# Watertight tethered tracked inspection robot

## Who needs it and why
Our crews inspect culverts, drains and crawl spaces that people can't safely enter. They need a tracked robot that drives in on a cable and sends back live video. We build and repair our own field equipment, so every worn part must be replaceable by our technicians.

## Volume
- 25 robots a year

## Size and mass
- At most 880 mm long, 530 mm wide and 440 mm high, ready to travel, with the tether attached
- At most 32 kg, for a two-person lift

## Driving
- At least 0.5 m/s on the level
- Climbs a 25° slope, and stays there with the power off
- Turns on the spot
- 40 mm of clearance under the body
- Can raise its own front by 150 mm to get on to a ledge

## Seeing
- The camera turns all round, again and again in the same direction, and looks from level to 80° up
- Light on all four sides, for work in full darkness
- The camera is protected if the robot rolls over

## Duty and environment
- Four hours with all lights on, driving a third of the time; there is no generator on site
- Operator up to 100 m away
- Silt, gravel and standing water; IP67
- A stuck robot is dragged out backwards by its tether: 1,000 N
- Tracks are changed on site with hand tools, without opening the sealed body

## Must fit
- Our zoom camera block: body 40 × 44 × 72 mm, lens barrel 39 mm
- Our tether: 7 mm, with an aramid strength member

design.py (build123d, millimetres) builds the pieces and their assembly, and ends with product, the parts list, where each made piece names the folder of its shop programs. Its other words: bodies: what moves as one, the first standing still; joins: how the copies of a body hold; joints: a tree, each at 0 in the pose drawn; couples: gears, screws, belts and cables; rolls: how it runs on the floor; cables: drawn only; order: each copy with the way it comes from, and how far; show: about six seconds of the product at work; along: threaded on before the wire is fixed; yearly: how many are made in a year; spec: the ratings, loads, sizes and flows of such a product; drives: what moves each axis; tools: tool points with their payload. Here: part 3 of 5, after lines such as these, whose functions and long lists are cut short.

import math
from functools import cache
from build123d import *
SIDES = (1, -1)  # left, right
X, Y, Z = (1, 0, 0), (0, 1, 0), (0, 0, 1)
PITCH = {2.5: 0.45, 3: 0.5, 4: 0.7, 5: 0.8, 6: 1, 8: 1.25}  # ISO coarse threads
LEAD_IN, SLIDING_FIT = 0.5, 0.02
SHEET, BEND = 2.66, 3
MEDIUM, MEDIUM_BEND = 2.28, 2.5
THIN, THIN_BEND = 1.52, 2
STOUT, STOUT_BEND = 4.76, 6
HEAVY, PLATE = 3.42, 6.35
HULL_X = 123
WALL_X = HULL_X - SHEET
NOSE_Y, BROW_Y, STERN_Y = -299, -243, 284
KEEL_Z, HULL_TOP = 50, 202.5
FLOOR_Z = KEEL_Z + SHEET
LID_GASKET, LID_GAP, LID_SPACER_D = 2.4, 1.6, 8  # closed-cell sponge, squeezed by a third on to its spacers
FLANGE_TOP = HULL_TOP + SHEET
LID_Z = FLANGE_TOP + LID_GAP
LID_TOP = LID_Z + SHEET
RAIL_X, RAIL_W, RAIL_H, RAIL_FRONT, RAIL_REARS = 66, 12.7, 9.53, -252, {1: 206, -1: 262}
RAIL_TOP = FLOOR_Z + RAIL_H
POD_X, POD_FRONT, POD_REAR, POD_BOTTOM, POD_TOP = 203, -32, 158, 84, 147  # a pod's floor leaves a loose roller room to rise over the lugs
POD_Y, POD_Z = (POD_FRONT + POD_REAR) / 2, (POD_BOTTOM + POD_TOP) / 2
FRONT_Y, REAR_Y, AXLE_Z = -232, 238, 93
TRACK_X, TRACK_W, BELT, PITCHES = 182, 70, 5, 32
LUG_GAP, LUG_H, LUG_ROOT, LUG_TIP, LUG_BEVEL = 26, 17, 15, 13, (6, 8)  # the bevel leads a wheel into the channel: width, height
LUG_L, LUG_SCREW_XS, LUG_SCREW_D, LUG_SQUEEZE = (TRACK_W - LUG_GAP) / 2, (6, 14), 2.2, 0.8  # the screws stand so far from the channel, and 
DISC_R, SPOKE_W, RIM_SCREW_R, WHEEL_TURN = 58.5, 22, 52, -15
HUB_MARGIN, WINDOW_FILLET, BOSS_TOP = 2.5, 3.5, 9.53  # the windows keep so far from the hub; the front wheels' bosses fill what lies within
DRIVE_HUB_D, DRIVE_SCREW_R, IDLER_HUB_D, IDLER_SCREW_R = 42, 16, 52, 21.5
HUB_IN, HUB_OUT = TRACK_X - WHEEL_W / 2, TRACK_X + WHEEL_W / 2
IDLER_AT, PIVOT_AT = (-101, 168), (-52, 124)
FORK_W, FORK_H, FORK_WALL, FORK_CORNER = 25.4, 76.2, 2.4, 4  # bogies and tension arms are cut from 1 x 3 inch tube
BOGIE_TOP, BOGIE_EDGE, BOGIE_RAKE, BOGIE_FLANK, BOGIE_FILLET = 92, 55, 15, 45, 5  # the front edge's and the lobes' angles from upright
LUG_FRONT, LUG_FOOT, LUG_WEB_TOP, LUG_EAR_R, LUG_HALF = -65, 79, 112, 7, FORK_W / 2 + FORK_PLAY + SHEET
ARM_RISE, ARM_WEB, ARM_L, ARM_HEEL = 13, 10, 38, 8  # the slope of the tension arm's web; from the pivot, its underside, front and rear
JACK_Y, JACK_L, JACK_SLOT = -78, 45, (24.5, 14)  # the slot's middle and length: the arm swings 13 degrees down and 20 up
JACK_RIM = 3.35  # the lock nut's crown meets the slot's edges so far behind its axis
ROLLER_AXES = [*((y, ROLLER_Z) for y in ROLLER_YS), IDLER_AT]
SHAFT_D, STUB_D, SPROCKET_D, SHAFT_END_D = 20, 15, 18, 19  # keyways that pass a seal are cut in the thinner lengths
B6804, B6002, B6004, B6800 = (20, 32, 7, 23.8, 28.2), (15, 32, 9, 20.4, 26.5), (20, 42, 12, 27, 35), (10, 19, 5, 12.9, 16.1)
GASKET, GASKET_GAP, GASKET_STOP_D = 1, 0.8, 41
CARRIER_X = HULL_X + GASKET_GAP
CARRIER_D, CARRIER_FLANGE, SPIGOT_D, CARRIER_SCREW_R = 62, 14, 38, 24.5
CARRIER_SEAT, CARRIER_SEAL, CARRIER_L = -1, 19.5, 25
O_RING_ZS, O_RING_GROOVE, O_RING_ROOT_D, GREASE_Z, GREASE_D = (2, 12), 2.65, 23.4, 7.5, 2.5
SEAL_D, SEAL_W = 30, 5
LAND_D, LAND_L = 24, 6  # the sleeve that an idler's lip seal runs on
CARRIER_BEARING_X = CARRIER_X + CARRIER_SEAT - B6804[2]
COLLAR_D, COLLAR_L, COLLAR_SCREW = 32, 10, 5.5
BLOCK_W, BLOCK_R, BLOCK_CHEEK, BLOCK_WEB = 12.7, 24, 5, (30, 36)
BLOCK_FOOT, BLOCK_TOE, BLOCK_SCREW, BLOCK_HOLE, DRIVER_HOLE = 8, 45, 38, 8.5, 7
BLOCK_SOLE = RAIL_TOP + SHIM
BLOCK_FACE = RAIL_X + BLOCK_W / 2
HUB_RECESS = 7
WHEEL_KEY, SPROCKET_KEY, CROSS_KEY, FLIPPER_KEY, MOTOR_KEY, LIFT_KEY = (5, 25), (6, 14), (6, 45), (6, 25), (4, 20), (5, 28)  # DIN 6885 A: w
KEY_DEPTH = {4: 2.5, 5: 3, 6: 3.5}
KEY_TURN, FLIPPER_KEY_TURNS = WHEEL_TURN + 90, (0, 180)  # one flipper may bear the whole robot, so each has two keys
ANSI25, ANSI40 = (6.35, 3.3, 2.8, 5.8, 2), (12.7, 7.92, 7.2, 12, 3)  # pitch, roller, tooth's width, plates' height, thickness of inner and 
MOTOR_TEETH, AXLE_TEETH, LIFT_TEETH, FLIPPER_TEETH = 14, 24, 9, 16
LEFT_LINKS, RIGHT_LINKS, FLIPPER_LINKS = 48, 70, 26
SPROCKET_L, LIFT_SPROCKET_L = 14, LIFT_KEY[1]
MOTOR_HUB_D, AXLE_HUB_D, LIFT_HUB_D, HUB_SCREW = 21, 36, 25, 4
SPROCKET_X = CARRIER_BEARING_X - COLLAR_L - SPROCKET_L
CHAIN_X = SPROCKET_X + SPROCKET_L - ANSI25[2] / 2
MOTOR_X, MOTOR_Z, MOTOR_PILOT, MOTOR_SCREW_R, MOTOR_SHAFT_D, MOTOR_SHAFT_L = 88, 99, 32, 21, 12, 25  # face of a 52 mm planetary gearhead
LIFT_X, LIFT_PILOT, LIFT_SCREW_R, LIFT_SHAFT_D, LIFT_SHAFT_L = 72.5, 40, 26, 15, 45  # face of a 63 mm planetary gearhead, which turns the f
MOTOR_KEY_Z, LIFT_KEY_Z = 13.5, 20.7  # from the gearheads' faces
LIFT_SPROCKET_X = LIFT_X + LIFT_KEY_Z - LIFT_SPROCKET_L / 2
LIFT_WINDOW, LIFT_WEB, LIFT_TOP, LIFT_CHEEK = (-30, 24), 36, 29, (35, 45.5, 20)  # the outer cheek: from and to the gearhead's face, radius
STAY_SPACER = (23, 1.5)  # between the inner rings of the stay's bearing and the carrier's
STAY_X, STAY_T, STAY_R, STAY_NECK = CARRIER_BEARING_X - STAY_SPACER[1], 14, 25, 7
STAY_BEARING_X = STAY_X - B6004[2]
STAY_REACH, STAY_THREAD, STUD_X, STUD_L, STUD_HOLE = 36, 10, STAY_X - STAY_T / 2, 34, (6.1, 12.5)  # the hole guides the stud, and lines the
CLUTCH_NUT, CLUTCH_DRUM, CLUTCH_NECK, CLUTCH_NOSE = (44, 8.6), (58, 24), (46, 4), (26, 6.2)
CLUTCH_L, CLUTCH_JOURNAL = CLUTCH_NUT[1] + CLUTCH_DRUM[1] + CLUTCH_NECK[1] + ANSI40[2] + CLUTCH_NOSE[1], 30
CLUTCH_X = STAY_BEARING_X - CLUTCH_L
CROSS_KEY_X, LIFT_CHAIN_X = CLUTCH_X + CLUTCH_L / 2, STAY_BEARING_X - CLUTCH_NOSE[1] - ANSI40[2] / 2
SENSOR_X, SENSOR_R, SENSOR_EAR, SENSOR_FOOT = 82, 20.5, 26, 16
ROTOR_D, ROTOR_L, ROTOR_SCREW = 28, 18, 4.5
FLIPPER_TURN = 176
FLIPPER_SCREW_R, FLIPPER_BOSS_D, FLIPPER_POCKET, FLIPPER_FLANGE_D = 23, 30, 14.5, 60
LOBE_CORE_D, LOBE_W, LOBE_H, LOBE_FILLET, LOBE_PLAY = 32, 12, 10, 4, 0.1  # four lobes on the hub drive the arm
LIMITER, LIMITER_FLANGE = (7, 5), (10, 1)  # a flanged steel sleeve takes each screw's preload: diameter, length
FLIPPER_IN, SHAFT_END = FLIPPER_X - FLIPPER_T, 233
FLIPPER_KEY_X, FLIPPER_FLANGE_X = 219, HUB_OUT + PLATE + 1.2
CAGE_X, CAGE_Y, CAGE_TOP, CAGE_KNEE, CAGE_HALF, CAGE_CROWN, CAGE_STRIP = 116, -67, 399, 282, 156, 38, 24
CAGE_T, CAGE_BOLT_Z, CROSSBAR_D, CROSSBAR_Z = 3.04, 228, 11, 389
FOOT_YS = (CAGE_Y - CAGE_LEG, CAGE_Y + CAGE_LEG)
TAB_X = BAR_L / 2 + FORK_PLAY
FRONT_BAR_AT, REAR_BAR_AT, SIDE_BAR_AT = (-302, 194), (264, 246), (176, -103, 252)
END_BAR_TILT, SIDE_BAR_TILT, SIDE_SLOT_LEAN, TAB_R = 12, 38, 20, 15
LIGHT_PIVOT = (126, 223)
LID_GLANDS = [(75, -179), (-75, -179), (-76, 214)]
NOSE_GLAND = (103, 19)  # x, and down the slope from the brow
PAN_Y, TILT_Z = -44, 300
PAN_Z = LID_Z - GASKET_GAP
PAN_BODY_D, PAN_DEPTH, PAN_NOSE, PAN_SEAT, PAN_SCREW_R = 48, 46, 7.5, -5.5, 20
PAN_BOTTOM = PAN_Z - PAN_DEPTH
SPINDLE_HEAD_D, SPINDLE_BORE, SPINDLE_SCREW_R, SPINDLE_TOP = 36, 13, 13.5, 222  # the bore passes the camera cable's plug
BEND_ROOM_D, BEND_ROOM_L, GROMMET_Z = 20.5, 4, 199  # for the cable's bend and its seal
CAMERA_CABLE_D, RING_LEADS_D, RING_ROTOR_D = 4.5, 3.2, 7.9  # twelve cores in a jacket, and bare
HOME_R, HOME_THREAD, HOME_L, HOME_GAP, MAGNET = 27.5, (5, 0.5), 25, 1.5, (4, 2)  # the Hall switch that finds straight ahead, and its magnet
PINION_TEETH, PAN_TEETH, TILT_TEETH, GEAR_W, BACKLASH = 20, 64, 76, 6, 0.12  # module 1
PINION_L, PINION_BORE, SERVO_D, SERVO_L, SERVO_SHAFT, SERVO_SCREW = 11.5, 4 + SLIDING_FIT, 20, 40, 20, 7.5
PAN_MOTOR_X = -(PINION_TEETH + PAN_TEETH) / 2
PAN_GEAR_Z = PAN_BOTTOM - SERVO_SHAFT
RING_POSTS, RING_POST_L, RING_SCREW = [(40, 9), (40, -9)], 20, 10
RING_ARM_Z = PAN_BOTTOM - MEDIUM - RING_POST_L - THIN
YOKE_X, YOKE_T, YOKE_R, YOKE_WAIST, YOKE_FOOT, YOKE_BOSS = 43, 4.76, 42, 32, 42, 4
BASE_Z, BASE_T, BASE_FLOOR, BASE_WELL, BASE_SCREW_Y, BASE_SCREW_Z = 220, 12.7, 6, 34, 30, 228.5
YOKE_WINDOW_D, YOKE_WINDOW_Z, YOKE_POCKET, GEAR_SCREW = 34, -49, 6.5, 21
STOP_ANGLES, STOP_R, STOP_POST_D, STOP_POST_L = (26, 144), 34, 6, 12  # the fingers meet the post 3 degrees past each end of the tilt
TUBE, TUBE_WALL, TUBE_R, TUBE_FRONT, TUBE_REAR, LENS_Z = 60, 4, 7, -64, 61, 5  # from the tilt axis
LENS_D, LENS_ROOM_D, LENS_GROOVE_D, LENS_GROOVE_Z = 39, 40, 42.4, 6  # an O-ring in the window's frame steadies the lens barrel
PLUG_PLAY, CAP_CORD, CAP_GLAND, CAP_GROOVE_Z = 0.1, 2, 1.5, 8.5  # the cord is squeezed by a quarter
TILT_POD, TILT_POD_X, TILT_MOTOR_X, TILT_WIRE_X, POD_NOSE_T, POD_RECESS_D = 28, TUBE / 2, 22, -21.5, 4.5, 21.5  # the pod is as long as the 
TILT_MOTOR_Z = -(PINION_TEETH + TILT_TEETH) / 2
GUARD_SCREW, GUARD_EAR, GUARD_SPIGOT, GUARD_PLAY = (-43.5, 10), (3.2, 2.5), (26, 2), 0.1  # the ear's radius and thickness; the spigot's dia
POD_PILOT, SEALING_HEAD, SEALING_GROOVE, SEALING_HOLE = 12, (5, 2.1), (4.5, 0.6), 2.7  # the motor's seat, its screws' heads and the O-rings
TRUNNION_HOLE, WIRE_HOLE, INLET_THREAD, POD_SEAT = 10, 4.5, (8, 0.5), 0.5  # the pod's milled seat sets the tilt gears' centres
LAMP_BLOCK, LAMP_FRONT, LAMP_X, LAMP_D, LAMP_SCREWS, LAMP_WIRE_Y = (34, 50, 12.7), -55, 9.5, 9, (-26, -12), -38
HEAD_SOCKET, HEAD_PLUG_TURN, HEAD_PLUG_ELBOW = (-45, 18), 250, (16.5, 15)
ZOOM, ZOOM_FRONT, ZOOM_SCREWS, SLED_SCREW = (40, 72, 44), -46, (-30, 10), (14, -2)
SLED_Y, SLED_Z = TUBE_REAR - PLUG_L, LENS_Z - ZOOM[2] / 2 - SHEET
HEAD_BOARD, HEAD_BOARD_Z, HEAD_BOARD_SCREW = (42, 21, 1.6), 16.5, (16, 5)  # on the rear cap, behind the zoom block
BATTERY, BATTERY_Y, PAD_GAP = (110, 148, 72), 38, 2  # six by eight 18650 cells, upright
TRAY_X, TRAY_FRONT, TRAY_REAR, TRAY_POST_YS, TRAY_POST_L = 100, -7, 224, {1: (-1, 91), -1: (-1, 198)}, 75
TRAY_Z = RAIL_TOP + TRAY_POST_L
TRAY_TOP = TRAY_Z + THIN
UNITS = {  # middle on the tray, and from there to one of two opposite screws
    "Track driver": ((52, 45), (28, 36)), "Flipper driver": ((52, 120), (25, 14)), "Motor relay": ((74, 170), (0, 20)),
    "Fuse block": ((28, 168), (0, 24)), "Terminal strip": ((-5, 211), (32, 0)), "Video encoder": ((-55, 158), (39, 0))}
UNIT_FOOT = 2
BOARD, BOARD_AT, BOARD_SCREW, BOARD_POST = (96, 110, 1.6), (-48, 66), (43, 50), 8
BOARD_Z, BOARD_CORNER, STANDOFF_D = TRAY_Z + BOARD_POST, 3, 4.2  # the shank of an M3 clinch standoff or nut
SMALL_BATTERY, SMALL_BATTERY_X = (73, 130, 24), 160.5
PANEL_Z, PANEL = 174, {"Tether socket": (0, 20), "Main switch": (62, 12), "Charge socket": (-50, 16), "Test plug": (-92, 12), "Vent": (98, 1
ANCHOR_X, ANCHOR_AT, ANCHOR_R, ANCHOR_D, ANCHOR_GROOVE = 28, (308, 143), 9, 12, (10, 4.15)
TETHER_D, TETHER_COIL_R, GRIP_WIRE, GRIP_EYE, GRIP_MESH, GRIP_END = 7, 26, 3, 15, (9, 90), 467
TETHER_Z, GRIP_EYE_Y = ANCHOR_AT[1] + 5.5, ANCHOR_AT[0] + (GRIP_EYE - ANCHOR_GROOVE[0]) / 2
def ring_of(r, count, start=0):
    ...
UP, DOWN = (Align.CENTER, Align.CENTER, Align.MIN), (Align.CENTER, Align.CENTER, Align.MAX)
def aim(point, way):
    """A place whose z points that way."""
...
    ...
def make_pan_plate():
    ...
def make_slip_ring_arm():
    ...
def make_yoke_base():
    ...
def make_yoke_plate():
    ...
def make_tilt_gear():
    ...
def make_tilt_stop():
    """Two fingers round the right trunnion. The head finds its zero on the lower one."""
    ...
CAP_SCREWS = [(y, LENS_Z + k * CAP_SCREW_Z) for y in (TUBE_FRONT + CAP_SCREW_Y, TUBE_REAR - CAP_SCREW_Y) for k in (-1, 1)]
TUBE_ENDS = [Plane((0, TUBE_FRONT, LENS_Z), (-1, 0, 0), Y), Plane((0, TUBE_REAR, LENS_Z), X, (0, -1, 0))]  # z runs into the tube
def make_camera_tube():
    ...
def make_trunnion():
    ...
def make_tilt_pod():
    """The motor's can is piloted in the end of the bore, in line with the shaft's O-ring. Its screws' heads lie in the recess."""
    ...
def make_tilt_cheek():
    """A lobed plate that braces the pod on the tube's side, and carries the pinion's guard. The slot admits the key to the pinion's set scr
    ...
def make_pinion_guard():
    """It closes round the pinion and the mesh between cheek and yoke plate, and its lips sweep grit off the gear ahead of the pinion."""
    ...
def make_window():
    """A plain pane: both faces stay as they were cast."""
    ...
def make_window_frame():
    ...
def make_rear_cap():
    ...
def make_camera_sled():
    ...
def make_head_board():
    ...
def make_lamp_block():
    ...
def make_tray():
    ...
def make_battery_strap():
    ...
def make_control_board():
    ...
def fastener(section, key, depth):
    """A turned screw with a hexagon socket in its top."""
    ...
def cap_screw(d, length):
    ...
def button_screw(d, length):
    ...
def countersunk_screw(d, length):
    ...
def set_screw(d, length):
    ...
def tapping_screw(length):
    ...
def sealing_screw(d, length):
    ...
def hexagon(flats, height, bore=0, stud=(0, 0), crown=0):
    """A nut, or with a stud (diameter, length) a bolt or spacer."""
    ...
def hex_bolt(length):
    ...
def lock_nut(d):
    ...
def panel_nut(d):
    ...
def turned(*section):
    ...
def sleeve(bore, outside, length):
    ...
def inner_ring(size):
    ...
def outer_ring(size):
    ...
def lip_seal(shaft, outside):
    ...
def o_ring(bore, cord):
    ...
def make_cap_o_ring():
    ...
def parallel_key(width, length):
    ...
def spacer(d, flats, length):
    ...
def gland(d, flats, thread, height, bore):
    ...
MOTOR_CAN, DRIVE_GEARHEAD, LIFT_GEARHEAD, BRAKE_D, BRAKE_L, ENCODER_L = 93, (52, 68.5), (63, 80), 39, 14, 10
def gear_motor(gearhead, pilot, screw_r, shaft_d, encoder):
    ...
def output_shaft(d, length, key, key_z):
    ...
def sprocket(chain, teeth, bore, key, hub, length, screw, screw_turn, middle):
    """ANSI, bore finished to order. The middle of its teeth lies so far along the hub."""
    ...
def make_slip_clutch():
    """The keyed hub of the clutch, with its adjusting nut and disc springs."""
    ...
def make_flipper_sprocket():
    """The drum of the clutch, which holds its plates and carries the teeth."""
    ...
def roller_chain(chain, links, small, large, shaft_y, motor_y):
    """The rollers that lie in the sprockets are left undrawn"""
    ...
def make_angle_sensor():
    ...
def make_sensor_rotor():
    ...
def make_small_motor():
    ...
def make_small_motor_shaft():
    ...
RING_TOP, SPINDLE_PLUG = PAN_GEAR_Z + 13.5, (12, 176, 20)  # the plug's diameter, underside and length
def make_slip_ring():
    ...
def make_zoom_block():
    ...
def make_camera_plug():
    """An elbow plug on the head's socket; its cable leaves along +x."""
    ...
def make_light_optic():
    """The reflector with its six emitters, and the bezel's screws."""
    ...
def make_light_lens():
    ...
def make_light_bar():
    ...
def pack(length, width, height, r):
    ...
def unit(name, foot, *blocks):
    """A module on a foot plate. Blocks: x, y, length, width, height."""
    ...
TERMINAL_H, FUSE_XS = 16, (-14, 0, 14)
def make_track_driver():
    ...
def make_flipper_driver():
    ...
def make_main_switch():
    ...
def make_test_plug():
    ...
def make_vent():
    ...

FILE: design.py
def make_tether_grip():
    """A woven sleeve that tightens on the tether as it is pulled, with its eye to one side."""
    (outside, length), eye, z = GRIP_MESH, (GRIP_EYE + GRIP_WIRE) / 2, ANCHOR_AT[1]
    with BuildPart() as grip:
        with Locations(upright(0, GRIP_EYE_Y, z)):
            Torus(eye, GRIP_WIRE / 2)
        with Locations(aim((0, GRIP_EYE_Y + eye, z), Y)):
            Cylinder(GRIP_WIRE / 2 - 0.1, GRIP_END - length + 10 - GRIP_EYE_Y - eye, align=UP)
        with Locations(aim((0, GRIP_END - length, TETHER_Z), Y)):
            add(sleeve(TETHER_D, outside, length))
    return grip.part


def panel_gasket(thread, outside):
    return turned(*((d / 2, (GASKET_GAP + k * GASKET) / 2) for d, k in ((thread, -1), (outside, -1), (outside, 1), (thread, 1))))


def panel_socket(d, nose):
    return turned((0, -d / 2 - 5), (d / 2, -d / 2 - 5), (d / 2, 0), (d / 2 + 4, 0), (d / 2 + 4, 3, 0.5), (d / 2, 3), (d / 2, 3 + nose, 0.5), (0, 3 + nose))


# ---------------------------------------------------------------- where the pieces stand

def handed(side, y=0, z=0):
    """The left piece's place, or the same piece turned end for end on the right."""
    return Location((0, y, z), (0, 0, 90 - 90 * side))


def crosswise(side, y):
    return Plane((side * LIGHT_PIVOT[0], y, LIGHT_PIVOT[1]), (side, 0, 0), (0, -side, 0)).location


def keyed(shaft, d, key, z):
    return shaft * Location((d / 2 - KEY_DEPTH[key[0]], 0, z)) * parallel_key(*key)


BELOW, AHEAD = (0, 0, -1), (0, -1, 0)
CARRIERS = [across(s, CARRIER_X, y, AXLE_Z) for s in SIDES for y in (FRONT_Y, REAR_Y)]
AXLES = [across(s, 0, FRONT_Y, AXLE_Z, KEY_TURN) for s in SIDES]
SHAFT_ENDS = [across(s, 0, REAR_Y, AXLE_Z, FLIPPER_TURN) for s in SIDES]
MOTOR_FACES = [across(s, MOTOR_X, y, MOTOR_Z) for s, y in MOTORS]
MOTOR_SHAFTS = [across(s, 0, y, MOTOR_Z, 90) for s, y in MOTORS]
LIFT_FACE, LIFT_SHAFT = across(1, LIFT_X, LIFT_Y, MOTOR_Z), across(1, 0, LIFT_Y, MOTOR_Z)
SPROCKETS = [*(place * Pos(Z=SPROCKET_X) for place in AXLES), LIFT_SHAFT * Pos(Z=LIFT_SPROCKET_X)]

SCREW_SEATS = [*((place, SPROCKET_D / 2 - KEY_DEPTH[6] + 6) for place in SPROCKETS[:2]), (SPROCKETS[2] * Rot(Z=90), LIFT_SHAFT_D / 2)]  # on a key, or on the shaft
CLUTCH, STUD_Y = SHAFT_ENDS[0] * Pos(Z=CLUTCH_X), REAR_Y - STAY_REACH + STAY_THREAD
COLLARS = [across(s, x, y, AXLE_Z, turn) for s, rear in zip(SIDES, (CLUTCH_X, CARRIER_BEARING_X)) for x, y, turn in ((CARRIER_BEARING_X, FRONT_Y, 20), (rear, REAR_Y, 90), (HUB_IN, REAR_Y, 90))]
BLOCK_BEARINGS = [*(across(s, BLOCK_FACE - B6002[2], FRONT_Y, AXLE_Z) for s in SIDES), LIFT_FACE * Pos(Z=LIFT_CHEEK[0])]
IDLER_FACES = [across(k * s, k * x, REAR_Y, AXLE_Z) for s in SIDES for k, x in ((-1, HUB_IN), (1, HUB_OUT))]
DISCS = {(s, y): (across(-s, -HUB_IN, y, AXLE_Z, WHEEL_TURN), across(s, HUB_OUT, y, AXLE_Z, WHEEL_TURN)) for s in SIDES for y in (FRONT_Y, REAR_Y)}
DISC_SCREWS = {at: [[*((x, y, PLATE) for x, y in ring_of(RIM_SCREW_R, 6)), *((x, y, top) for x, y in ring_of(r, 4, 45))] for top in tops]
               for at, r, tops in ((FRONT_Y, DRIVE_SCREW_R, (PLATE, BOSS_TOP)), (REAR_Y, IDLER_SCREW_R, (PLATE, PLATE)))}
BEARINGS = [*(c * Pos(Z=CARRIER_SEAT - B6804[2]) for c in CARRIERS), *(face * Pos(Z=-LAND_L - B6804[2]) for face in IDLER_FACES), Pos(0, PAN_Y, PAN_Z + PAN_SEAT), Pos(0, PAN_Y, PAN_BOTTOM)]
JACK_BEARS = PIVOT_AT[0] - JACK_Y - JACK_RIM  # ahead of the pivot
JACK_TOP = PIVOT_AT[1] - ARM_WEB / math.cos(math.radians(ARM_RISE)) + JACK_BEARS * math.tan(math.radians(ARM_RISE))
LUGS = [upright(s * TRACK_X) * bay * Rot(Y=90 - 90 * s * row) * Pos(0, BELT / 2, LUG_GAP / 2) for s in SIDES for row in (1, -1) for bay in BAYS]  # the outer row, then the inner
LIMITERS = [place * Pos(x, y, FLIPPER_IN + LOBE_H + LIMITER[1]) for place in SHAFT_ENDS for x, y in ring_of(FLIPPER_SCREW_R, 4, 45)]
BARS = [Pos(0, *FRONT_BAR_AT) * Rot(X=-END_BAR_TILT), Pos(0, *REAR_BAR_AT) * Rot(Z=180) * Rot(X=-END_BAR_TILT),
        *(Pos(s * SIDE_BAR_AT[0], *SIDE_BAR_AT[1:]) * Rot(Z=90 * s) * Rot(X=-SIDE_BAR_TILT) for s in SIDES)]
ROTOR = across(-1, SENSOR_X - 0.5 - ROTOR_L, REAR_Y, AXLE_Z, 180)
BAR_ENDS = [(s, k, SIDE_BAR_AT[1] + k * TAB_X) for s in SIDES for k in (-1, 1)]
GLANDS = [*(Pos(x, y, LID_TOP) for x, y in LID_GLANDS), on_slope(*NOSE_GLAND)]
PANELS = {name: aim((x, STERN_Y, PANEL_Z), Y) for name, (x, _) in PANEL.items()}
INSIDE, ON_GASKET = aim((0, 0, -SHEET), BELOW), Pos(Z=GASKET_GAP)
PAN, HEAD = Pos(0, PAN_Y, 0), Pos(0, PAN_Y, TILT_Z)
SERVOS = [PAN * Plane((PAN_MOTOR_X, 0, PAN_BOTTOM), Y, BELOW).location, HEAD * upright(TILT_MOTOR_X, 0, TILT_MOTOR_Z)]
PINIONS = [servo * Rot(Z=180 / PINION_TEETH - 90) for servo in SERVOS]
TILT_SCREWS = [SERVOS[1] * Pos(k * SERVO_SCREW, 0, POD_NOSE_T) for k in (-1, 1)]
CAPS = [HEAD * end.location for end in TUBE_ENDS]
HEAD_BOARD_AT = HEAD * Plane((0, SLED_Y, HEAD_BOARD_Z), X, AHEAD).location
HOME_Z = PAN_GEAR_Z + GEAR_W + HOME_GAP
POD_MOUTH, INLET = HEAD * across(-1, TILT_POD_X, 0, TILT_MOTOR_Z), HEAD * across(-1, TUBE / 2, *HEAD_SOCKET, HEAD_PLUG_TURN)
POD_NOSE, LAMPS = HEAD * upright(TILT_POD_X, 0, TILT_MOTOR_Z), HEAD * Pos(Z=LENS_Z + TUBE / 2)
POD_FLOOR = POD_BOTTOM + MEDIUM

if __name__ == "__main__":
    side_plate, pod_shell, pod_floor, bogie, pivot_lug = make_side_plate(), make_pod_shell(), make_pod_floor(), make_bogie(), make_pivot_lug()
    nose_tab, stern_tab, light_lug, light_arm, hoop, foot = make_nose_tab(), make_stern_tab(), make_light_lug(), make_light_arm(), make_cage_hoop(), make_cage_foot()
    carrier, gasket, axle, collar, bracket, motor_shaft = make_seal_carrier(), make_carrier_gasket(), make_stub_axle(), make_collar(), make_motor_bracket(), output_shaft(MOTOR_SHAFT_D, MOTOR_SHAFT_L, MOTOR_KEY, MOTOR_KEY_Z)
    track, drive_rim, idler_rim, drive_hub, idler_hub = make_track(), make_drive_rim(), make_idler_rim(), make_drive_hub(), make_idler_hub()
    cord, lug, shim, tether_lug, tilt_screw = make_track_cord(), make_track_lug(), make_block_shim(), make_tether_lug(), sealing_screw(2.5, 8)
    outer_disc, inner_disc, idler_disc, roller, roller_sleeve = make_outer_disc(), make_inner_disc(), make_idler_disc(), make_roller(), make_roller_sleeve()
    tension_arm, bearing_sleeve = make_tension_arm(), make_bearing_sleeve()
    flipper, flipper_hub, yoke_plate, trunnion, pinion = make_flipper(), make_flipper_hub(), make_yoke_plate(), make_trunnion(), make_pinion()
    light_bar, optic, lens, small_motor, small_shaft, cap_o_ring = make_light_bar(), make_light_optic(), make_light_lens(), make_small_motor(), make_small_motor_shaft(), make_cap_o_ring()
    drive_motor = gear_motor(DRIVE_GEARHEAD, MOTOR_PILOT, MOTOR_SCREW_R, MOTOR_SHAFT_D, True)
    motor_sprocket = sprocket(ANSI25, MOTOR_TEETH, MOTOR_SHAFT_D, MOTOR_KEY[0], MOTOR_HUB_D, SPROCKET_L, 4, 90, CHAIN_X - SPROCKET_X)
    axle_sprocket = sprocket(ANSI25, AXLE_TEETH, SPROCKET_D, SPROCKET_KEY[0], AXLE_HUB_D, SPROCKET_L, 5, 0, CHAIN_X - SPROCKET_X)
    limiter = turned((2.6, -LIMITER[1]), (LIMITER[0] / 2, -LIMITER[1]), (LIMITER[0] / 2, 0), (LIMITER_FLANGE[0] / 2, 0), (LIMITER_FLANGE[0] / 2, LIMITER_FLANGE[1]), (2.6, LIMITER_FLANGE[1]))
    assembly = Compound(children=[
        Pos() * make_belly(),  # Belly-1
        *[upright(x) * side_plate for x in (WALL_X, -HULL_X)],  # Side plate
        Pos(Z=HULL_TOP) * make_hull_flange(),  # Hull flange-1
        Pos(RAIL_X, 0, FLOOR_Z) * make_left_rail(),  # Left rail-1
        Pos(-RAIL_X, 0, FLOOR_Z) * make_right_rail(),  # Right rail-1
        *[handed(s, POD_Y) * Pos(HULL_X) * pod_shell for s in SIDES],  # Pod shell
        *[handed(s, POD_Y) * Pos(HULL_X) * pod_floor for s in SIDES],  # Pod floor
        *[Pos(s * TRACK_X) * bogie for s in SIDES],  # Bogie
        *[Pos(s * TRACK_X) * pivot_lug for s in SIDES],  # Pivot lug
        *[upright(x) * nose_tab for x in (TAB_X, -TAB_X - SHEET)],  # Nose tab
        *[upright(x) * tether_lug for x in (ANCHOR_X, -ANCHOR_X - SHEET)],  # Tether lug
        *[aim((x, y, HULL_TOP), BELOW) * turned((2.5, -2), (3.21, -2), (3.21, 0), (4.4, 0), (4.4, 9, 1), (0, 9), (0, 7.5), (2.5, 7.5)) for x, y in FRONT_SCREWS],  # Blind nut

        Pos(Z=FLANGE_TOP + (LID_GAP - LID_GASKET) / 2) * make_lid_gasket(),  # Lid gasket-1
        *[Pos(x, y, FLANGE_TOP) * sleeve(5.3, LID_SPACER_D, LID_GAP) for x, y in EDGE_SCREWS + FRONT_SCREWS + FOOT_SCREWS],  # Lid spacer
        Pos(Z=LID_Z) * make_lid(),  # Lid-1
        *[crosswise(s, y + k * 1.5 * SHEET) * light_lug for s, k, y in BAR_ENDS],  # Light lug
        *[upright(x) * stern_tab for x in (TAB_X, -TAB_X - SHEET)],  # Stern tab
        *[Pos(x, y, LID_TOP) * cap_screw(5, 14) for x, y in EDGE_SCREWS],  # Lid screw
        *[Pos(x, y, LID_TOP) * cap_screw(5, 12) for x, y in FRONT_SCREWS],  # Brow screw
        *[Pos(x, y, LID_TOP + SHEET) * cap_screw(5, 16) for x, y in FOOT_SCREWS],  # Foot screw
        *[aim((x, y, HULL_TOP), BELOW) * lock_nut(5) for x, y in EDGE_SCREWS + FOOT_SCREWS],  # Lid nut

        *[handed(s, y, LID_TOP) * foot for s in SIDES for y in FOOT_YS],  # Cage foot
        *[upright(x, CAGE_Y) * hoop for x in (CAGE_X, -CAGE_X - CAGE_T)],  # Cage hoop
        upright(0, CAGE_Y, CROSSBAR_Z) * make_crossbar(),  # Crossbar-1
        *[across(s, CAGE_X + CAGE_T, CAGE_Y, CROSSBAR_Z) * button_screw(6, 16) for s in SIDES],  # Crossbar screw
        *[across(s, CAGE_X + CAGE_T + SHEET, y, CAGE_BOLT_Z) * button_screw(6, 16) for s in SIDES for y in FOOT_YS],  # Cage bolt
        *[across(-s, -CAGE_X, y, CAGE_BOLT_Z) * lock_nut(6) for s in SIDES for y in FOOT_YS],  # Cage nut

        *[crosswise(s, y + k * SHEET / 2) * light_arm for s, k, y in BAR_ENDS],  # Light arm
        *[aim((s * LIGHT_PIVOT[0], y + 2 * k * SHEET, LIGHT_PIVOT[1]), (0, k, 0)) * hex_bolt(14) for s, k, y in BAR_ENDS],  # Light pivot bolt
        *[aim((s * LIGHT_PIVOT[0], y, LIGHT_PIVOT[1]), (0, -k, 0)) * lock_nut(6) for s, k, y in BAR_ENDS],  # Light pivot nut
        *[bar * light_bar for bar in BARS],  # Light bar
        *[bar * optic for bar in BARS],  # Light reflector
        *[bar * lens for bar in BARS],  # Light lens
        *[bar * across(s, TAB_X + SHEET) * sleeve(6.4, 12, 1.6) for bar in BARS for s in SIDES],  # Light washer
        *[bar * across(s, TAB_X + SHEET + 1.6) * cap_screw(6, 12) for bar in BARS for s in SIDES],  # Light screw
        *[place * ON_GASKET * gland(12, 15, 9, 21, 3.6) for place in GLANDS],  # Gland
        *[place * panel_gasket(12, 17) for place in [*GLANDS, PANELS["Test plug"], PANELS["Main switch"] * INSIDE, PANELS["Vent"]]],  # Gland washer
        *[place * INSIDE * panel_nut(12) for place in [*GLANDS, PANELS["Test plug"], PANELS["Vent"]]],  # Gland nut

        *[place * carrier for place in CARRIERS],  # Seal carrier
        *[place * Pos(Z=-(GASKET + GASKET_GAP) / 2) * gasket for place in [*CARRIERS, PAN * aim((0, 0, PAN_Z), BELOW)]],  # Carrier gasket
        *[place * aim((x, y, WALL_X - CARRIER_X), BELOW) * cap_screw(5, 12) for place in CARRIERS[1::2] for x, y in CARRIER_SCREWS],  # Carrier screw
        *[place * aim((x, y, WALL_X - BLOCK_CHEEK - CARRIER_X), BELOW) * cap_screw(5, 16) for place in CARRIERS[::2] for x, y in CARRIER_SCREWS],  # Cheek screw
        *[place * Pos(Z=z + O_RING_GROOVE / 2) * o_ring(SHAFT_D, 2) for place in CARRIERS for z in O_RING_ZS],  # Shaft O-ring
        *[place * Pos(Z=CARRIER_SEAL) * lip_seal(SHAFT_D, SEAL_D) for place in CARRIERS],  # Lip seal
        *[Pos(s * (CARRIER_X + GREASE_Z), y, AXLE_Z + CARRIER_D / 2) * turned((0, -5), (3, -5), (3, 0), (3.8, 0), (3.8, 3), (2, 4), (2, 6), (3.2, 7.5), (2, 10), (0, 10)) for s in SIDES for y in (FRONT_Y, REAR_Y)],  # Grease nipple
        *[aim((s * (CARRIER_X + GREASE_Z), y, AXLE_Z - CARRIER_D / 2), BELOW) * button_screw(6, 6) for s in SIDES for y in (FRONT_Y, REAR_Y)],  # Check plug
        *[place * outer_ring(B6804) for place in BEARINGS],  # Bearing outer ring
        *[place * inner_ring(B6804) for place in BEARINGS],  # Bearing inner ring
        *[place * axle for place in AXLES],  # Stub axle
        SHAFT_ENDS[0] * make_flipper_shaft(),  # Flipper shaft-1
        *[place * collar for place in COLLARS],  # Collar
        *[place * aim((COLLAR_D / 2, 0, -COLLAR_SCREW), X) * set_screw(5, 6) for place in COLLARS],  # Collar screw
        across(1, BLOCK_FACE, FRONT_Y, AXLE_Z) * make_left_bearing_block(),  # Left bearing block-1
        across(-1, BLOCK_FACE, FRONT_Y, AXLE_Z) * make_right_bearing_block(),  # Right bearing block-1
        *[place * outer_ring(B6002) for place in BLOCK_BEARINGS],  # Block bearing outer ring
        *[place * inner_ring(B6002) for place in BLOCK_BEARINGS],  # Block bearing inner ring
        *[Pos(s * RAIL_X, FRONT_Y, RAIL_TOP) * shim for s in SIDES],  # Block shim
        *[Pos(s * RAIL_X, FRONT_Y + BLOCK_SCREW, BLOCK_SOLE + BLOCK_FOOT) * sleeve(6.4, 12, 1.6) for s in SIDES],  # Block washer
        *[Pos(s * RAIL_X, FRONT_Y + BLOCK_SCREW, BLOCK_SOLE + BLOCK_FOOT + 1.6) * cap_screw(6, 18) for s in SIDES],  # Block screw

        *[handed(s, y, MOTOR_Z) * bracket for s, y in MOTORS],  # Motor bracket
        LIFT_FACE * make_flipper_bracket(),  # Flipper bracket-1
        *[Pos(s * RAIL_X, y, RAIL_TOP + STOUT) * sleeve(6.4, 12, 1.6) for s, y in BRACKET_HOLES],  # Bracket washer
        *[Pos(s * RAIL_X, y, RAIL_TOP + STOUT + 1.6) * cap_screw(6, 14) for s, y in BRACKET_HOLES],  # Bracket screw
        *[place * drive_motor for place in MOTOR_FACES],  # Drive motor
        *[place * Pos(Z=MOTOR_X) * motor_shaft for place in MOTOR_SHAFTS],  # Drive motor shaft
        *[place * Pos(x, y, STOUT) * cap_screw(5, 12) for place in MOTOR_FACES for x, y in ring_of(MOTOR_SCREW_R, 4, 45)],  # Motor screw
        *[keyed(place, MOTOR_SHAFT_D, MOTOR_KEY, MOTOR_X + MOTOR_KEY_Z) for place in MOTOR_SHAFTS],  # Motor key
        *[place * Pos(Z=SPROCKET_X) * motor_sprocket for place in MOTOR_SHAFTS],  # Motor sprocket
        *[place * aim((0, MOTOR_SHAFT_D / 2 + 4, SPROCKET_X + HUB_SCREW), Y) * set_screw(4, 4) for place in MOTOR_SHAFTS],  # Motor sprocket screw
        *[place * axle_sprocket for place in SPROCKETS[:2]],  # Axle sprocket
        *[keyed(place, SPROCKET_D, SPROCKET_KEY, SPROCKET_X + SPROCKET_L / 2) for place in AXLES],  # Sprocket key
        upright(CHAIN_X) * roller_chain(ANSI25, LEFT_LINKS, MOTOR_TEETH, AXLE_TEETH, FRONT_Y, MOTORS[0][1]),  # Left chain-1
        upright(-CHAIN_X) * roller_chain(ANSI25, RIGHT_LINKS, MOTOR_TEETH, AXLE_TEETH, FRONT_Y, MOTORS[1][1]),  # Right chain-1

        LIFT_FACE * gear_motor(LIFT_GEARHEAD, LIFT_PILOT, LIFT_SCREW_R, LIFT_SHAFT_D, False),  # Flipper motor-1
        LIFT_SHAFT * Pos(Z=LIFT_X) * output_shaft(LIFT_SHAFT_D, LIFT_SHAFT_L, LIFT_KEY, LIFT_KEY_Z),  # Flipper motor shaft-1
        *[LIFT_FACE * Pos(x, y, PLATE) * button_screw(5, 14) for x, y in ring_of(LIFT_SCREW_R, 4, 45)],  # Flipper motor screw
        keyed(LIFT_SHAFT, LIFT_SHAFT_D, LIFT_KEY, LIFT_X + LIFT_KEY_Z),  # Flipper motor key-1
        SPROCKETS[2] * sprocket(ANSI40, LIFT_TEETH, LIFT_SHAFT_D, LIFT_KEY[0], LIFT_HUB_D, LIFT_SPROCKET_L, 5, 90, LIFT_CHAIN_X - LIFT_SPROCKET_X),  # Flipper motor sprocket-1
        CLUTCH * make_flipper_sprocket(),  # Flipper sprocket-1
        CLUTCH * make_slip_clutch(),  # Slip clutch-1
        keyed(SHAFT_ENDS[0], SHAFT_D, CROSS_KEY, CROSS_KEY_X),  # Cross shaft key-1
        *[place * aim((r + 5, 0, HUB_SCREW), X) * set_screw(5, 5) for place, r in SCREW_SEATS],  # Sprocket screw
        upright(LIFT_CHAIN_X) * roller_chain(ANSI40, FLIPPER_LINKS, LIFT_TEETH, FLIPPER_TEETH, REAR_Y, LIFT_Y),  # Flipper chain-1
        upright(STAY_X, REAR_Y, AXLE_Z) * make_chain_stay(),  # Chain stay-1
        upright(STAY_BEARING_X, REAR_Y, AXLE_Z) * outer_ring(B6004),  # Stay bearing outer ring-1
        upright(STAY_BEARING_X, REAR_Y, AXLE_Z) * inner_ring(B6004),  # Stay bearing inner ring-1
        upright(STAY_X, REAR_Y, AXLE_Z) * sleeve(SHAFT_D + 0.1, *STAY_SPACER),  # Stay spacer-1
        aim((STUD_X, STUD_Y, AXLE_Z), Y) * turned((0, -STUD_L), (3, -STUD_L, 0.6), (3, 0), (0, 0)),  # Stay stud-1
        *[aim((STUD_X, LIFT_Y + LIFT_WEB + k * 5.2, AXLE_Z), Y) * hexagon(10, 5.2, 6) for k in (0, 1)],  # Stay nut
        handed(-1, REAR_Y, AXLE_Z) * make_sensor_bracket(),  # Sensor bracket-1
        *[Pos(-RAIL_X, REAR_Y + k * SENSOR_FOOT, RAIL_TOP + MEDIUM) * button_screw(5, 10) for k in (-1, 1)],  # Sensor bracket screw
        across(-1, SENSOR_X, REAR_Y, AXLE_Z) * make_angle_sensor(),  # Angle sensor-1
        ROTOR * make_sensor_rotor(),  # Angle sensor rotor-1
        ROTOR * aim((0, ROTOR_D / 2, ROTOR_SCREW), Y) * set_screw(4, 4),  # Rotor screw-1
        *[upright(3 - SENSOR_X, REAR_Y + k * SENSOR_EAR, AXLE_Z) * cap_screw(3, 10) for k in (-1, 1)],  # Sensor screw
        *[across(-1, SENSOR_X + MEDIUM, REAR_Y + k * SENSOR_EAR, AXLE_Z) * hexagon(5.5, 2.4, 3) for k in (-1, 1)],  # Sensor nut

        *[across(s, TRACK_X, FRONT_Y, AXLE_Z, KEY_TURN) * drive_hub for s in SIDES],  # Drive hub
        *[across(s, TRACK_X, REAR_Y, AXLE_Z, WHEEL_TURN) * idler_hub for s in SIDES],  # Idler hub
        *[face * Pos(Z=-LEAD_IN - SEAL_W) * lip_seal(LAND_D, B6804[1]) for face in IDLER_FACES],  # Idler seal
        *[face * Pos(Z=-LAND_L) * bearing_sleeve for face in IDLER_FACES],  # Bearing sleeve
        *[across(s, TRACK_X, FRONT_Y, AXLE_Z, WHEEL_TURN) * drive_rim for s in SIDES],  # Drive rim
        *[upright(s * TRACK_X, REAR_Y, AXLE_Z, WHEEL_TURN) * idler_rim for s in SIDES],  # Idler rim
        *[DISCS[s, FRONT_Y][0] * inner_disc for s in SIDES],  # Inner disc
        *[DISCS[s, FRONT_Y][1] * outer_disc for s in SIDES],  # Outer disc
        *[place * idler_disc for s in SIDES for place in DISCS[s, REAR_Y]],  # Idler disc
        *[place * Pos(point) * countersunk_screw(4, 16) for (_, at), pair in DISCS.items() for place, points in zip(pair, DISC_SCREWS[at]) for point in points],  # Wheel screw
        *[keyed(place, STUB_D, WHEEL_KEY, TRACK_X - HUB_RECESS / 2) for place in AXLES],  # Wheel key
        *[place * Pos(Z=HUB_OUT - HUB_RECESS) * sleeve(6.4, 18, 1.6) for place in AXLES],  # Axle washer
        *[place * Pos(Z=HUB_OUT - HUB_RECESS + 1.6) * button_screw(6, 12) for place in AXLES],  # Axle screw
        *[upright(s * TRACK_X) * track for s in SIDES],  # Track
        *[upright(s * TRACK_X) * cord for s in SIDES],  # Track cord
        *[place * lug for place in LUGS],  # Track lug
        *[place * aim((0, LUG_SQUEEZE - BELT, x), AHEAD) * tapping_screw(13) for place in LUGS for x in LUG_SCREW_XS],  # Lug screw

        *[upright(s * TRACK_X, *PIVOT_AT, -ARM_RISE) * tension_arm for s in SIDES],  # Tension arm
        *[upright(s * TRACK_X, *at) * roller for s in SIDES for at in ROLLER_AXES],  # Roller
        *[upright(s * TRACK_X, *at) * roller_sleeve for s in SIDES for at in [*ROLLER_AXES, PIVOT_AT]],  # Roller sleeve
        *[across(s, TRACK_X + FORK_W / 2, *at) * hex_bolt(35) for s in SIDES for at in ROLLER_AXES],  # Roller bolt
        *[across(-s, FORK_W / 2 - TRACK_X, *at) * lock_nut(6) for s in SIDES for at in ROLLER_AXES],  # Roller nut
        *[across(s, TRACK_X + LUG_HALF, *PIVOT_AT) * hex_bolt(40) for s in SIDES],  # Pivot bolt
        *[across(-s, LUG_HALF - TRACK_X, *PIVOT_AT) * lock_nut(6) for s in SIDES],  # Pivot nut
        *[aim((s * TRACK_X, JACK_Y, BOGIE_TOP - FORK_WALL), BELOW) * hex_bolt(JACK_L) for s in SIDES],  # Jack bolt
        *[Pos(s * TRACK_X, JACK_Y, BOGIE_TOP) * hexagon(10, 5.2, 6) for s in SIDES],  # Jack nut
        *[Pos(s * TRACK_X, JACK_Y, JACK_TOP - 7) * lock_nut(6) for s in SIDES],  # Jack lock nut

        *[keyed(place * Rot(Z=turn), SHAFT_END_D, FLIPPER_KEY, FLIPPER_KEY_X) for place in SHAFT_ENDS for turn in FLIPPER_KEY_TURNS],  # Flipper key
        *[place * flipper_hub for place in SHAFT_ENDS],  # Flipper hub
        *[place * Pos(Z=SHAFT_END) * sleeve(8.4, 24, 2) for place in SHAFT_ENDS],  # Shaft washer
        *[place * Pos(Z=SHAFT_END + 2) * button_screw(8, 16) for place in SHAFT_ENDS],  # Shaft screw
        *[place * Pos(Z=FLIPPER_IN) * flipper for place in SHAFT_ENDS],  # Flipper
        *[place * limiter for place in LIMITERS],  # Flipper screw sleeve
        *[place * Pos(Z=LIMITER_FLANGE[1]) * button_screw(5, 16) for place in LIMITERS],  # Flipper screw

        PAN * Pos(Z=PAN_Z) * make_pan_housing(),  # Pan housing-1
        *[PAN * Pos(x, y, LID_TOP) * button_screw(5, 12) for x, y in CARRIER_SCREWS],  # Pan housing screw
        PAN * Pos(Z=PAN_Z + PAN_NOSE - LEAD_IN - SEAL_W) * lip_seal(LAND_D, B6804[1]),  # Pan seal-1
        PAN * make_pan_spindle(),  # Pan spindle-1
        PAN * Pos(Z=GROMMET_Z) * sleeve(CAMERA_CABLE_D, SPINDLE_BORE + 1.5, 10),  # Spindle grommet-1
        PAN * Pos(Z=SPINDLE_PLUG[1]) * turned((0, 0), (SPINDLE_PLUG[0] / 2, 0, 1), (SPINDLE_PLUG[0] / 2, SPINDLE_PLUG[2], 1), (0, SPINDLE_PLUG[2])),  # Spindle plug-1
        PAN * Pos(Z=RING_TOP + 1) * sleeve(RING_ROTOR_D - 0.2, SPINDLE_BORE + 0.4, 6),  # Rotor coupling-1
        PAN * Pos(Z=PAN_BOTTOM) * make_pan_plate(),  # Pan plate-1
        *[PAN * aim((x, y, PAN_BOTTOM - MEDIUM), BELOW) * cap_screw(3, 8) for x, y in ring_of(PAN_SCREW_R, 4, 45)],  # Pan plate screw
        PAN * Pos(Z=PAN_GEAR_Z) * make_pan_gear(),  # Pan gear-1
        PAN * aim((0, SHAFT_D / 2 + 6, PAN_GEAR_Z + GEAR_W + 4), Y) * set_screw(4, 6),  # Pan gear screw-1

        PAN * Pos(0, -HOME_R, PAN_GEAR_Z + GEAR_W - MAGNET[1]) * turned((0, 0), (MAGNET[0] / 2, 0, 0.15), (MAGNET[0] / 2, MAGNET[1], 0.15), (0, MAGNET[1])),  # Home magnet-1
        PAN * Pos(0, -HOME_R, HOME_Z) * turned((0, 0), (HOME_THREAD[0] / 2, 0, 0.3), (HOME_THREAD[0] / 2, HOME_L, 0.3), (0, HOME_L)),  # Home switch-1
        PAN * aim((0, -HOME_R, PAN_BOTTOM - MEDIUM), BELOW) * hexagon(8, 2.5, HOME_THREAD[0]),  # Home switch nut-1
        *[place * small_motor for place in SERVOS],  # Camera motor
        *[place * small_shaft for place in PINIONS],  # Camera motor shaft
        *[SERVOS[0] * Pos(k * SERVO_SCREW, 0, MEDIUM) * cap_screw(2.5, 6) for k in (-1, 1)],  # Pan motor screw
        *[place * Pos(Z=SEALING_GROOVE[1] / 2) * o_ring(2.5, 0.8) for place in TILT_SCREWS],  # Tilt screw O-ring
        *[place * tilt_screw for place in TILT_SCREWS],  # Tilt motor screw
        *[place * Pos(Z=SERVO_SHAFT) * pinion for place in PINIONS],  # Pinion
        *[place * aim((5.5, 0, SERVO_SHAFT - (GEAR_W + PINION_L) / 2), X) * set_screw(3, 4) for place in PINIONS],  # Pinion screw
        *[PAN * aim((x, y, PAN_BOTTOM - MEDIUM), BELOW) * spacer(3, 5.5, RING_POST_L) for x, y in RING_POSTS],  # Slip ring post
        *[PAN * Pos(x, y, PAN_BOTTOM) * hexagon(5.5, 2.4, 3) for x, y in RING_POSTS],  # Post nut
        PAN * Pos(Z=RING_ARM_Z) * make_slip_ring_arm(),  # Slip ring arm-1
        *[PAN * aim((x, y, RING_ARM_Z), BELOW) * button_screw(3, 6) for x, y in RING_POSTS],  # Slip ring arm screw
        PAN * make_slip_ring(),  # Slip ring-1
        PAN * Pos(Z=RING_TOP) * turned((0, -7.9), (2.5, -7.9), (2.5, 0.1), (RING_ROTOR_D / 2, 0.1), (RING_ROTOR_D / 2, 8), (0, 8)),  # Slip ring rotor-1
        *[PAN * Pos(k * RING_SCREW, 0, RING_ARM_Z + THIN) * button_screw(3, 8) for k in (-1, 1)],  # Slip ring screw
        *[PAN * aim((k * RING_SCREW, 0, RING_ARM_Z - 2.5), BELOW) * hexagon(5.5, 2.4, 3) for k in (-1, 1)],  # Slip ring nut
        PAN * Pos(Z=BASE_Z) * make_yoke_base(),  # Yoke base-1
        *[PAN * Pos(x, y, BASE_Z + BASE_FLOOR) * countersunk_screw(3, 10) for x, y in ring_of(SPINDLE_SCREW_R, 4, 45)],  # Yoke base screw
        *[handed(s, PAN_Y, TILT_Z) * upright(YOKE_X) * yoke_plate for s in SIDES],  # Yoke plate
        *[across(s, YOKE_X + YOKE_T, PAN_Y + k * BASE_SCREW_Y, BASE_SCREW_Z) * button_screw(4, 12) for s in SIDES for k in (-1, 1)],  # Yoke screw
        HEAD * upright(YOKE_X) * make_tilt_gear(),  # Tilt gear-1
        *[HEAD * upright(YOKE_X + YOKE_T, j * GEAR_SCREW, k * GEAR_SCREW) * button_screw(3, 10) for j in (-1, 1) for k in (-1, 1)],  # Tilt gear screw
        HEAD * upright(-YOKE_X, GEAR_SCREW, GEAR_SCREW) * sleeve(3, STOP_POST_D, STOP_POST_L),  # Stop post-1
        HEAD * across(-1, YOKE_X + YOKE_T, GEAR_SCREW, GEAR_SCREW) * button_screw(3, 12),  # Stop screw-1
        *[HEAD * across(s, YOKE_X) * outer_ring(B6800) for s in SIDES],  # Tilt bearing outer ring
        *[HEAD * across(s, YOKE_X) * inner_ring(B6800) for s in SIDES],  # Tilt bearing inner ring

        HEAD * make_camera_tube(),  # Camera tube-1
        *[HEAD * across(s, 0) * trunnion for s in SIDES],  # Trunnion
        HEAD * upright(-TUBE / 2 - HEAVY) * make_tilt_stop(),  # Tilt stop-1
        HEAD * upright(0, 0, TILT_MOTOR_Z) * make_tilt_pod(),  # Tilt pod-1
        POD_NOSE * make_tilt_cheek(),  # Tilt cheek-1
        POD_NOSE * Pos(Z=HEAVY) * make_pinion_guard(),  # Pinion guard-1
        POD_NOSE * Pos(*GUARD_SCREW, HEAVY + GUARD_EAR[1]) * button_screw(3, 6),  # Guard screw-1
        SERVOS[1] * Pos(Z=0.95) * o_ring(4, 1.5),  # Tilt shaft O-ring-1
        POD_MOUTH * ON_GASKET * fastener([(0, -6), (11, -6), (11, 0), (13.5, 0), (13.5, 3, 1), (0, 3)], 10, 5),  # Pod plug-1
        POD_MOUTH * panel_gasket(22, 27),  # Pod plug washer-1
        CAPS[0] * make_window(),  # Window-1
        CAPS[0] * make_window_frame(),  # Window frame-1
        CAPS[0] * Pos(Z=LENS_GROOVE_Z + O_RING_GROOVE / 2) * o_ring(LENS_D, 2),  # Lens O-ring-1
        CAPS[1] * make_rear_cap(),  # Rear cap-1
        *[place * Pos(Z=CAP_GROOVE_Z + O_RING_GROOVE / 2) * cap_o_ring for place in CAPS],  # Cap O-ring
        *[HEAD * across(s, TUBE / 2, *at) * button_screw(3, 8) for s in SIDES for at in CAP_SCREWS],  # Cap screw
        HEAD * make_camera_sled(),  # Camera sled-1
        *[HEAD * aim((s * SLED_SCREW[0], SLED_Y - SHEET, SLED_SCREW[1]), AHEAD) * button_screw(3, 10) for s in SIDES],  # Sled screw
        HEAD * make_zoom_block(),  # Zoom block-1
        *[HEAD * aim((0, y, SLED_Z), BELOW) * countersunk_screw(3, 6) for y in ZOOM_SCREWS],  # Zoom screw
        HEAD_BOARD_AT * make_head_board(),  # Head board-1
        *[HEAD_BOARD_AT * Pos(x, y, HEAD_BOARD[2]) * button_screw(3, 8) for x, y in HEAD_BOARD_SCREWS],  # Head board screw
        LAMPS * make_lamp_block(),  # Lamp block-1
        *[LAMPS * Pos(0, y, LAMP_BLOCK[2]) * countersunk_screw(3, 16) for y in LAMP_SCREWS],  # Lamp block screw
        *[LAMPS * aim((s * LAMP_X, LAMP_FRONT, LAMP_BLOCK[2] / 2), AHEAD) * turned((0, -12), (LAMP_D / 2, -12), (LAMP_D / 2, 1), (3.6, 3), (2, 4.1), (0, 4.5)) for s in SIDES],  # Spotlight
        INLET * ON_GASKET * turned((0, -GASKET_GAP - TUBE_WALL), (4, -GASKET_GAP - TUBE_WALL), (4, 0), (6, 0), (6, 3, 0.5), (4, 3), (4, 10, 0.5), (0, 10)),  # Camera socket-1
        INLET * panel_gasket(INLET_THREAD[0], 12),  # Camera socket washer-1
        INLET * ON_GASKET * make_camera_plug(),  # Camera plug-1
        *[HEAD * Pos(x, y, z) * sleeve(2.6, 5.1, TUBE_WALL) for x, y, z in ((TILT_WIRE_X, 0, LENS_Z - TUBE / 2 + POD_SEAT), (0, LAMP_WIRE_Y, LENS_Z + TUBE / 2 - TUBE_WALL))],  # Wire grommet

        Pos(0, BATTERY_Y, FLOOR_Z) * pack(*BATTERY, 6),  # Drive battery-1
        Pos(0, BATTERY_Y, FLOOR_Z + BATTERY[2] - 0.5) * pack(90, 38, 3, 2),  # Battery pad-1
        Pos(0, BATTERY_Y, RAIL_TOP) * make_battery_strap(),  # Battery strap-1
        *[Pos(s * RAIL_X, BATTERY_Y, RAIL_TOP + THIN) * button_screw(5, 10) for s in SIDES],  # Strap screw
        Pos(-SMALL_BATTERY_X, POD_Y, POD_FLOOR) * pack(*SMALL_BATTERY, 6),  # Control battery-1
        Pos(SMALL_BATTERY_X, POD_Y, POD_FLOOR) * pack(40, 100, 14, 6),  # Desiccant-1
        *[Pos(x, y, RAIL_TOP) * spacer(5, 8, TRAY_POST_L) for x, y in TRAY_POSTS],  # Tray post
        Pos(Z=TRAY_Z) * make_tray(),  # Tray-1
        *[Pos(x, y, TRAY_TOP) * button_screw(5, 10) for x, y in TRAY_POSTS],  # Tray screw
        Pos(*UNITS["Track driver"][0], TRAY_TOP) * make_track_driver(),  # Track driver-1
        Pos(*UNITS["Flipper driver"][0], TRAY_TOP) * make_flipper_driver(),  # Flipper driver-1
        Pos(*UNITS["Motor relay"][0], TRAY_TOP) * unit("Motor relay", (28, 48), (0, 0, 28, 28, 26)),  # Motor relay-1
        Pos(*UNITS["Fuse block"][0], TRAY_TOP) * unit("Fuse block", (44, 56), (0, 0, 44, 38, TERMINAL_H), *((x, 0, 5, 19, 26) for x in FUSE_XS)),  # Fuse block-1
        Pos(*UNITS["Terminal strip"][0], TRAY_TOP) * unit("Terminal strip", (72, 20), (0, 0, 54, 20, TERMINAL_H)),  # Terminal strip-1
        Pos(*UNITS["Video encoder"][0], TRAY_TOP) * unit("Video encoder", (86, 54), (0, 0, 68, 54, TERMINAL_H)),  # Video encoder-1
        *[Pos(x, y, TRAY_TOP + UNIT_FOOT) * button_screw(3, 6) for x, y in UNIT_SCREWS],  # Unit screw
        *[aim((x, y, TRAY_Z), BELOW) * turned((1.5, -0.9), (STANDOFF_D / 2, -0.9), (STANDOFF_D / 2, 0), (3.15, 0), (3.15, 1.5), (1.5, 1.5)) for x, y in UNIT_SCREWS],  # Unit nut
        *[Pos(*BOARD_AT, TRAY_Z) * Pos(x, y) * sleeve(3, STANDOFF_D, BOARD_POST) for x, y in BOARD_SCREWS],  # Board standoff
        Pos(*BOARD_AT, BOARD_Z) * make_control_board(),  # Control board-1
        *[Pos(*BOARD_AT, BOARD_Z) * Pos(x, y, BOARD[2]) * button_screw(3, 6) for x, y in BOARD_SCREWS],  # Board screw

        PANELS["Tether socket"] * ON_GASKET * panel_socket(20, 9),  # Tether socket-1
        PANELS["Tether socket"] * panel_gasket(20, 27),  # Tether socket washer-1
        PANELS["Tether socket"] * INSIDE * panel_nut(20),  # Tether socket nut-1
        PANELS["Tether socket"] * ON_GASKET * turned((10, 3), (12, 3), (12, 20, 1), (9, 20), (9, 36), (5, 46), (0, 46), (0, 12), (10, 12)),  # Tether plug-1
        PANELS["Charge socket"] * ON_GASKET * panel_socket(16, 12),  # Charge socket-1
        PANELS["Charge socket"] * panel_gasket(16, 23),  # Charge socket washer-1
        PANELS["Charge socket"] * INSIDE * panel_nut(16),  # Charge socket nut-1
        PANELS["Test plug"] * ON_GASKET * make_test_plug(),  # Test plug-1
        PANELS["Vent"] * ON_GASKET * make_vent(),  # Vent-1
        PANELS["Main switch"] * make_main_switch(),  # Main switch-1
        PANELS["Main switch"] * panel_nut(12),  # Switch nut-1
        upright(0, *ANCHOR_AT) * make_tether_pin(),  # Tether pin-1
        *[across(s, ANCHOR_X + SHEET, *ANCHOR_AT) * hex_bolt(16) for s in SIDES],  # Tether pin bolt
        Pos() * make_tether_grip(),  # Tether grip-1
    ])


# ---------------------------------------------------------------- the product

BLUE, BLACK = "#0b4fc8 paint", "#1c1c1c paint"
HULL_ALLOY, BENDING_ALLOY, BAR_ALLOY, STAINLESS = "aluminium 3003-H14", "aluminium 5052-H32", "aluminium 6061-T6", "stainless steel 303"
BRIGHT, DARK = "stainless steel", "blackened steel"


def made(material, finish, *names):
    return {name: {"folder": name.lower().replace(" ", "_"), "material": material, "finish": finish} for name in names}


def screws(finish, sizes):
    return {name: {"bought": size, "material": "stainless steel 304", "finish": finish} for name, size in sizes.items()}


def bought(what, material, finish, grams=None, *threads):
    return {"bought": what, "material": material, "finish": finish, **({"grams": grams} if grams else {}), **({"threads": list(threads)} if threads else {})}


def thread(male, d, start, end, pitch=None):
    return {"male": male, "d": d, "pitch": pitch or PITCH[d], "from": list(start), "to": list(end)}


def stud(d, length, pitch=None):
    return thread(True, d, (0, 0, 0), (0, 0, -length), pitch)


def some(name, *numbers):
    return [f"{name}-{n}" for n in numbers]


def run(name, first, last):
    return some(name, *range(first, last + 1))


def paired(how, firsts, seconds):
    return [[a, b, how] for a, b in zip(firsts, seconds if isinstance(seconds, list) else [seconds] * len(firsts))]


def put(way, travel, *copies, **more):
    return {"put": [c for group in copies for c in ([group] if isinstance(group, str) else group)], "from": list(way), "travel": travel, **more}


def lowered(way, travel, *copies):
    """Down through the hatch, forward under the brow, and home against the way."""
    return {"put": put(way, travel, *copies)["put"], "path": [[travel * v for v in way], [0, 70, 0], [0, 0, 150]]}


def first(*copies):
    return {"put": list(copies)}


def group(name, *steps):
    return {"group": name, "steps": list(steps)}


def way_of(place, direction=Z):
    return [round(v, 4) for v in (place * Pos(direction)).position - place.position]


def point_of(place, *point):
    return tuple(round(v, 2) for v in (place * Pos(*point)).position)


def rings(name, n):
    return [f"{name} outer ring-{n}", f"{name} inner ring-{n}"]


def hinge(name, on, at, axis, **more):
    return {"name": name, "type": "hinge", "on": on, "moves": name, "at": list(at), "axis": list(axis), **more}


MOTOR_THREADS, LIFT_THREADS = ([thread(False, 5, (x, y, 0), (x, y, -10)) for x, y in ring_of(r, 4, 45)] for r in (MOTOR_SCREW_R, LIFT_SCREW_R))
DRIVE_MOTOR = "brushed gear motor 24 V 60 W, 52 mm planetary 26:1, 136 rpm, 4.4 N m, 12.5 peak, with Hall encoder and spring-applied brake 0.3 N m"
FLIPPER_MOTOR = "brushed gear motor 24 V 60 W, 63 mm planetary 400:1, 9 rpm, 48 N m, gearhead bears 100, with spring-applied brake 0.15 N m"
CAMERA_MOTOR = "gear motor 12 V 2 W, 20 mm, 313:1, 30 rpm, 0.3 N m, 0.5 peak, stainless shaft, with encoder"
SLIP_CLUTCH = f"multi-plate slip clutch {CLUTCH_DRUM[0]} x {CLUTCH_L:.0f}, set to 110 N m, keyed bore {SHAFT_D}, with hardened sprocket ANSI 40, {FLIPPER_TEETH} teeth"
LIGHT_BAR = "LED light bar 10 to 30 V 9 W, six emitters, IP68"
ANGLE_SENSOR = "hollow-shaft absolute angle sensor 5 V, 20 mm bore with set screw"
SEALING_SCREW = "sealing screw M2.5 x 8, pan head with O-ring"
SLIP_RING = "capsule slip ring 12.5 mm, 12 ways 2 A"

pieces = {
    **made(HULL_ALLOY, BLUE, "Belly", "Side plate", "Hull flange", "Pod shell", "Pod floor", "Pivot lug", "Nose tab", "Lid", "Light lug", "Stern tab", "Light arm", "Tether lug", "Tilt stop", "Tilt cheek"),
    **made(BAR_ALLOY, BLUE, "Left rail", "Right rail", "Bogie", "Yoke base", "Yoke plate", "Camera tube", "Trunnion", "Tilt pod"),
    **made(BAR_ALLOY, "aluminium", "Seal carrier", "Left bearing block", "Right bearing block", "Pan housing", "Pan gear", "Collar", "Flipper bracket", "Chain stay"),
    **made(BAR_ALLOY, "black anodised", "Drive hub", "Idler hub", "Flipper hub", "Tilt gear", "Lamp block"),
    **made(BENDING_ALLOY, "aluminium", "Motor bracket", "Sensor bracket", "Pan plate", "Slip ring arm", "Camera sled", "Tray", "Battery strap"),
    **made(BAR_ALLOY, BLACK, "Tension arm"),
    **made("mild steel S235", BLACK, "Cage hoop", "Cage foot", "Crossbar"),
    **made(STAINLESS, BRIGHT, "Stub axle", "Flipper shaft", "Roller sleeve", "Pan spindle", "Bearing sleeve", "Tether pin"),
    **made("stainless steel 304", BRIGHT, "Block shim"),
    **made("brass C360", "brass", "Pinion"),
    **made("HDPE", "#222222 plastic", "Drive rim", "Idler rim", "Outer disc", "Inner disc", "Idler disc", "Roller", "Track lug"),
    **made("HDPE", "#3a3936 plastic", "Flipper"),
    **made("acetal (POM)", "black plastic", "Rear cap", "Pinion guard"),
    **made("acrylic", "clear", "Window"),
    **made("PC", "clear", "Window frame"),
    **made("rubber NR", "black rubber", "Track"),
    **made("rubber EPDM", "black rubber", "Carrier gasket"),
    **made("foam", "light grey rubber", "Lid gasket"),  # closed-cell EPDM
    **made("FR4", "green plastic", "Control board", "Head board"),
    **screws(DARK, {"Lid screw": "ISO4762 M5x14", "Brow screw": "ISO4762 M5x12", "Foot screw": "ISO4762 M5x16", "Lid nut": "ISO7040 M5", "Crossbar screw": "ISO7380 M6x16", "Cage bolt": "ISO7380 M6x16",
                    "Wheel screw": "ISO10642 M4x16", "Axle screw": "ISO7380 M6x12", "Shaft screw": "ISO7380 M8x16", "Flipper screw": "ISO7380 M5x16", "Lug screw": "TAPPING 2.2x13", "Lamp block screw": "ISO10642 M3x16"}),
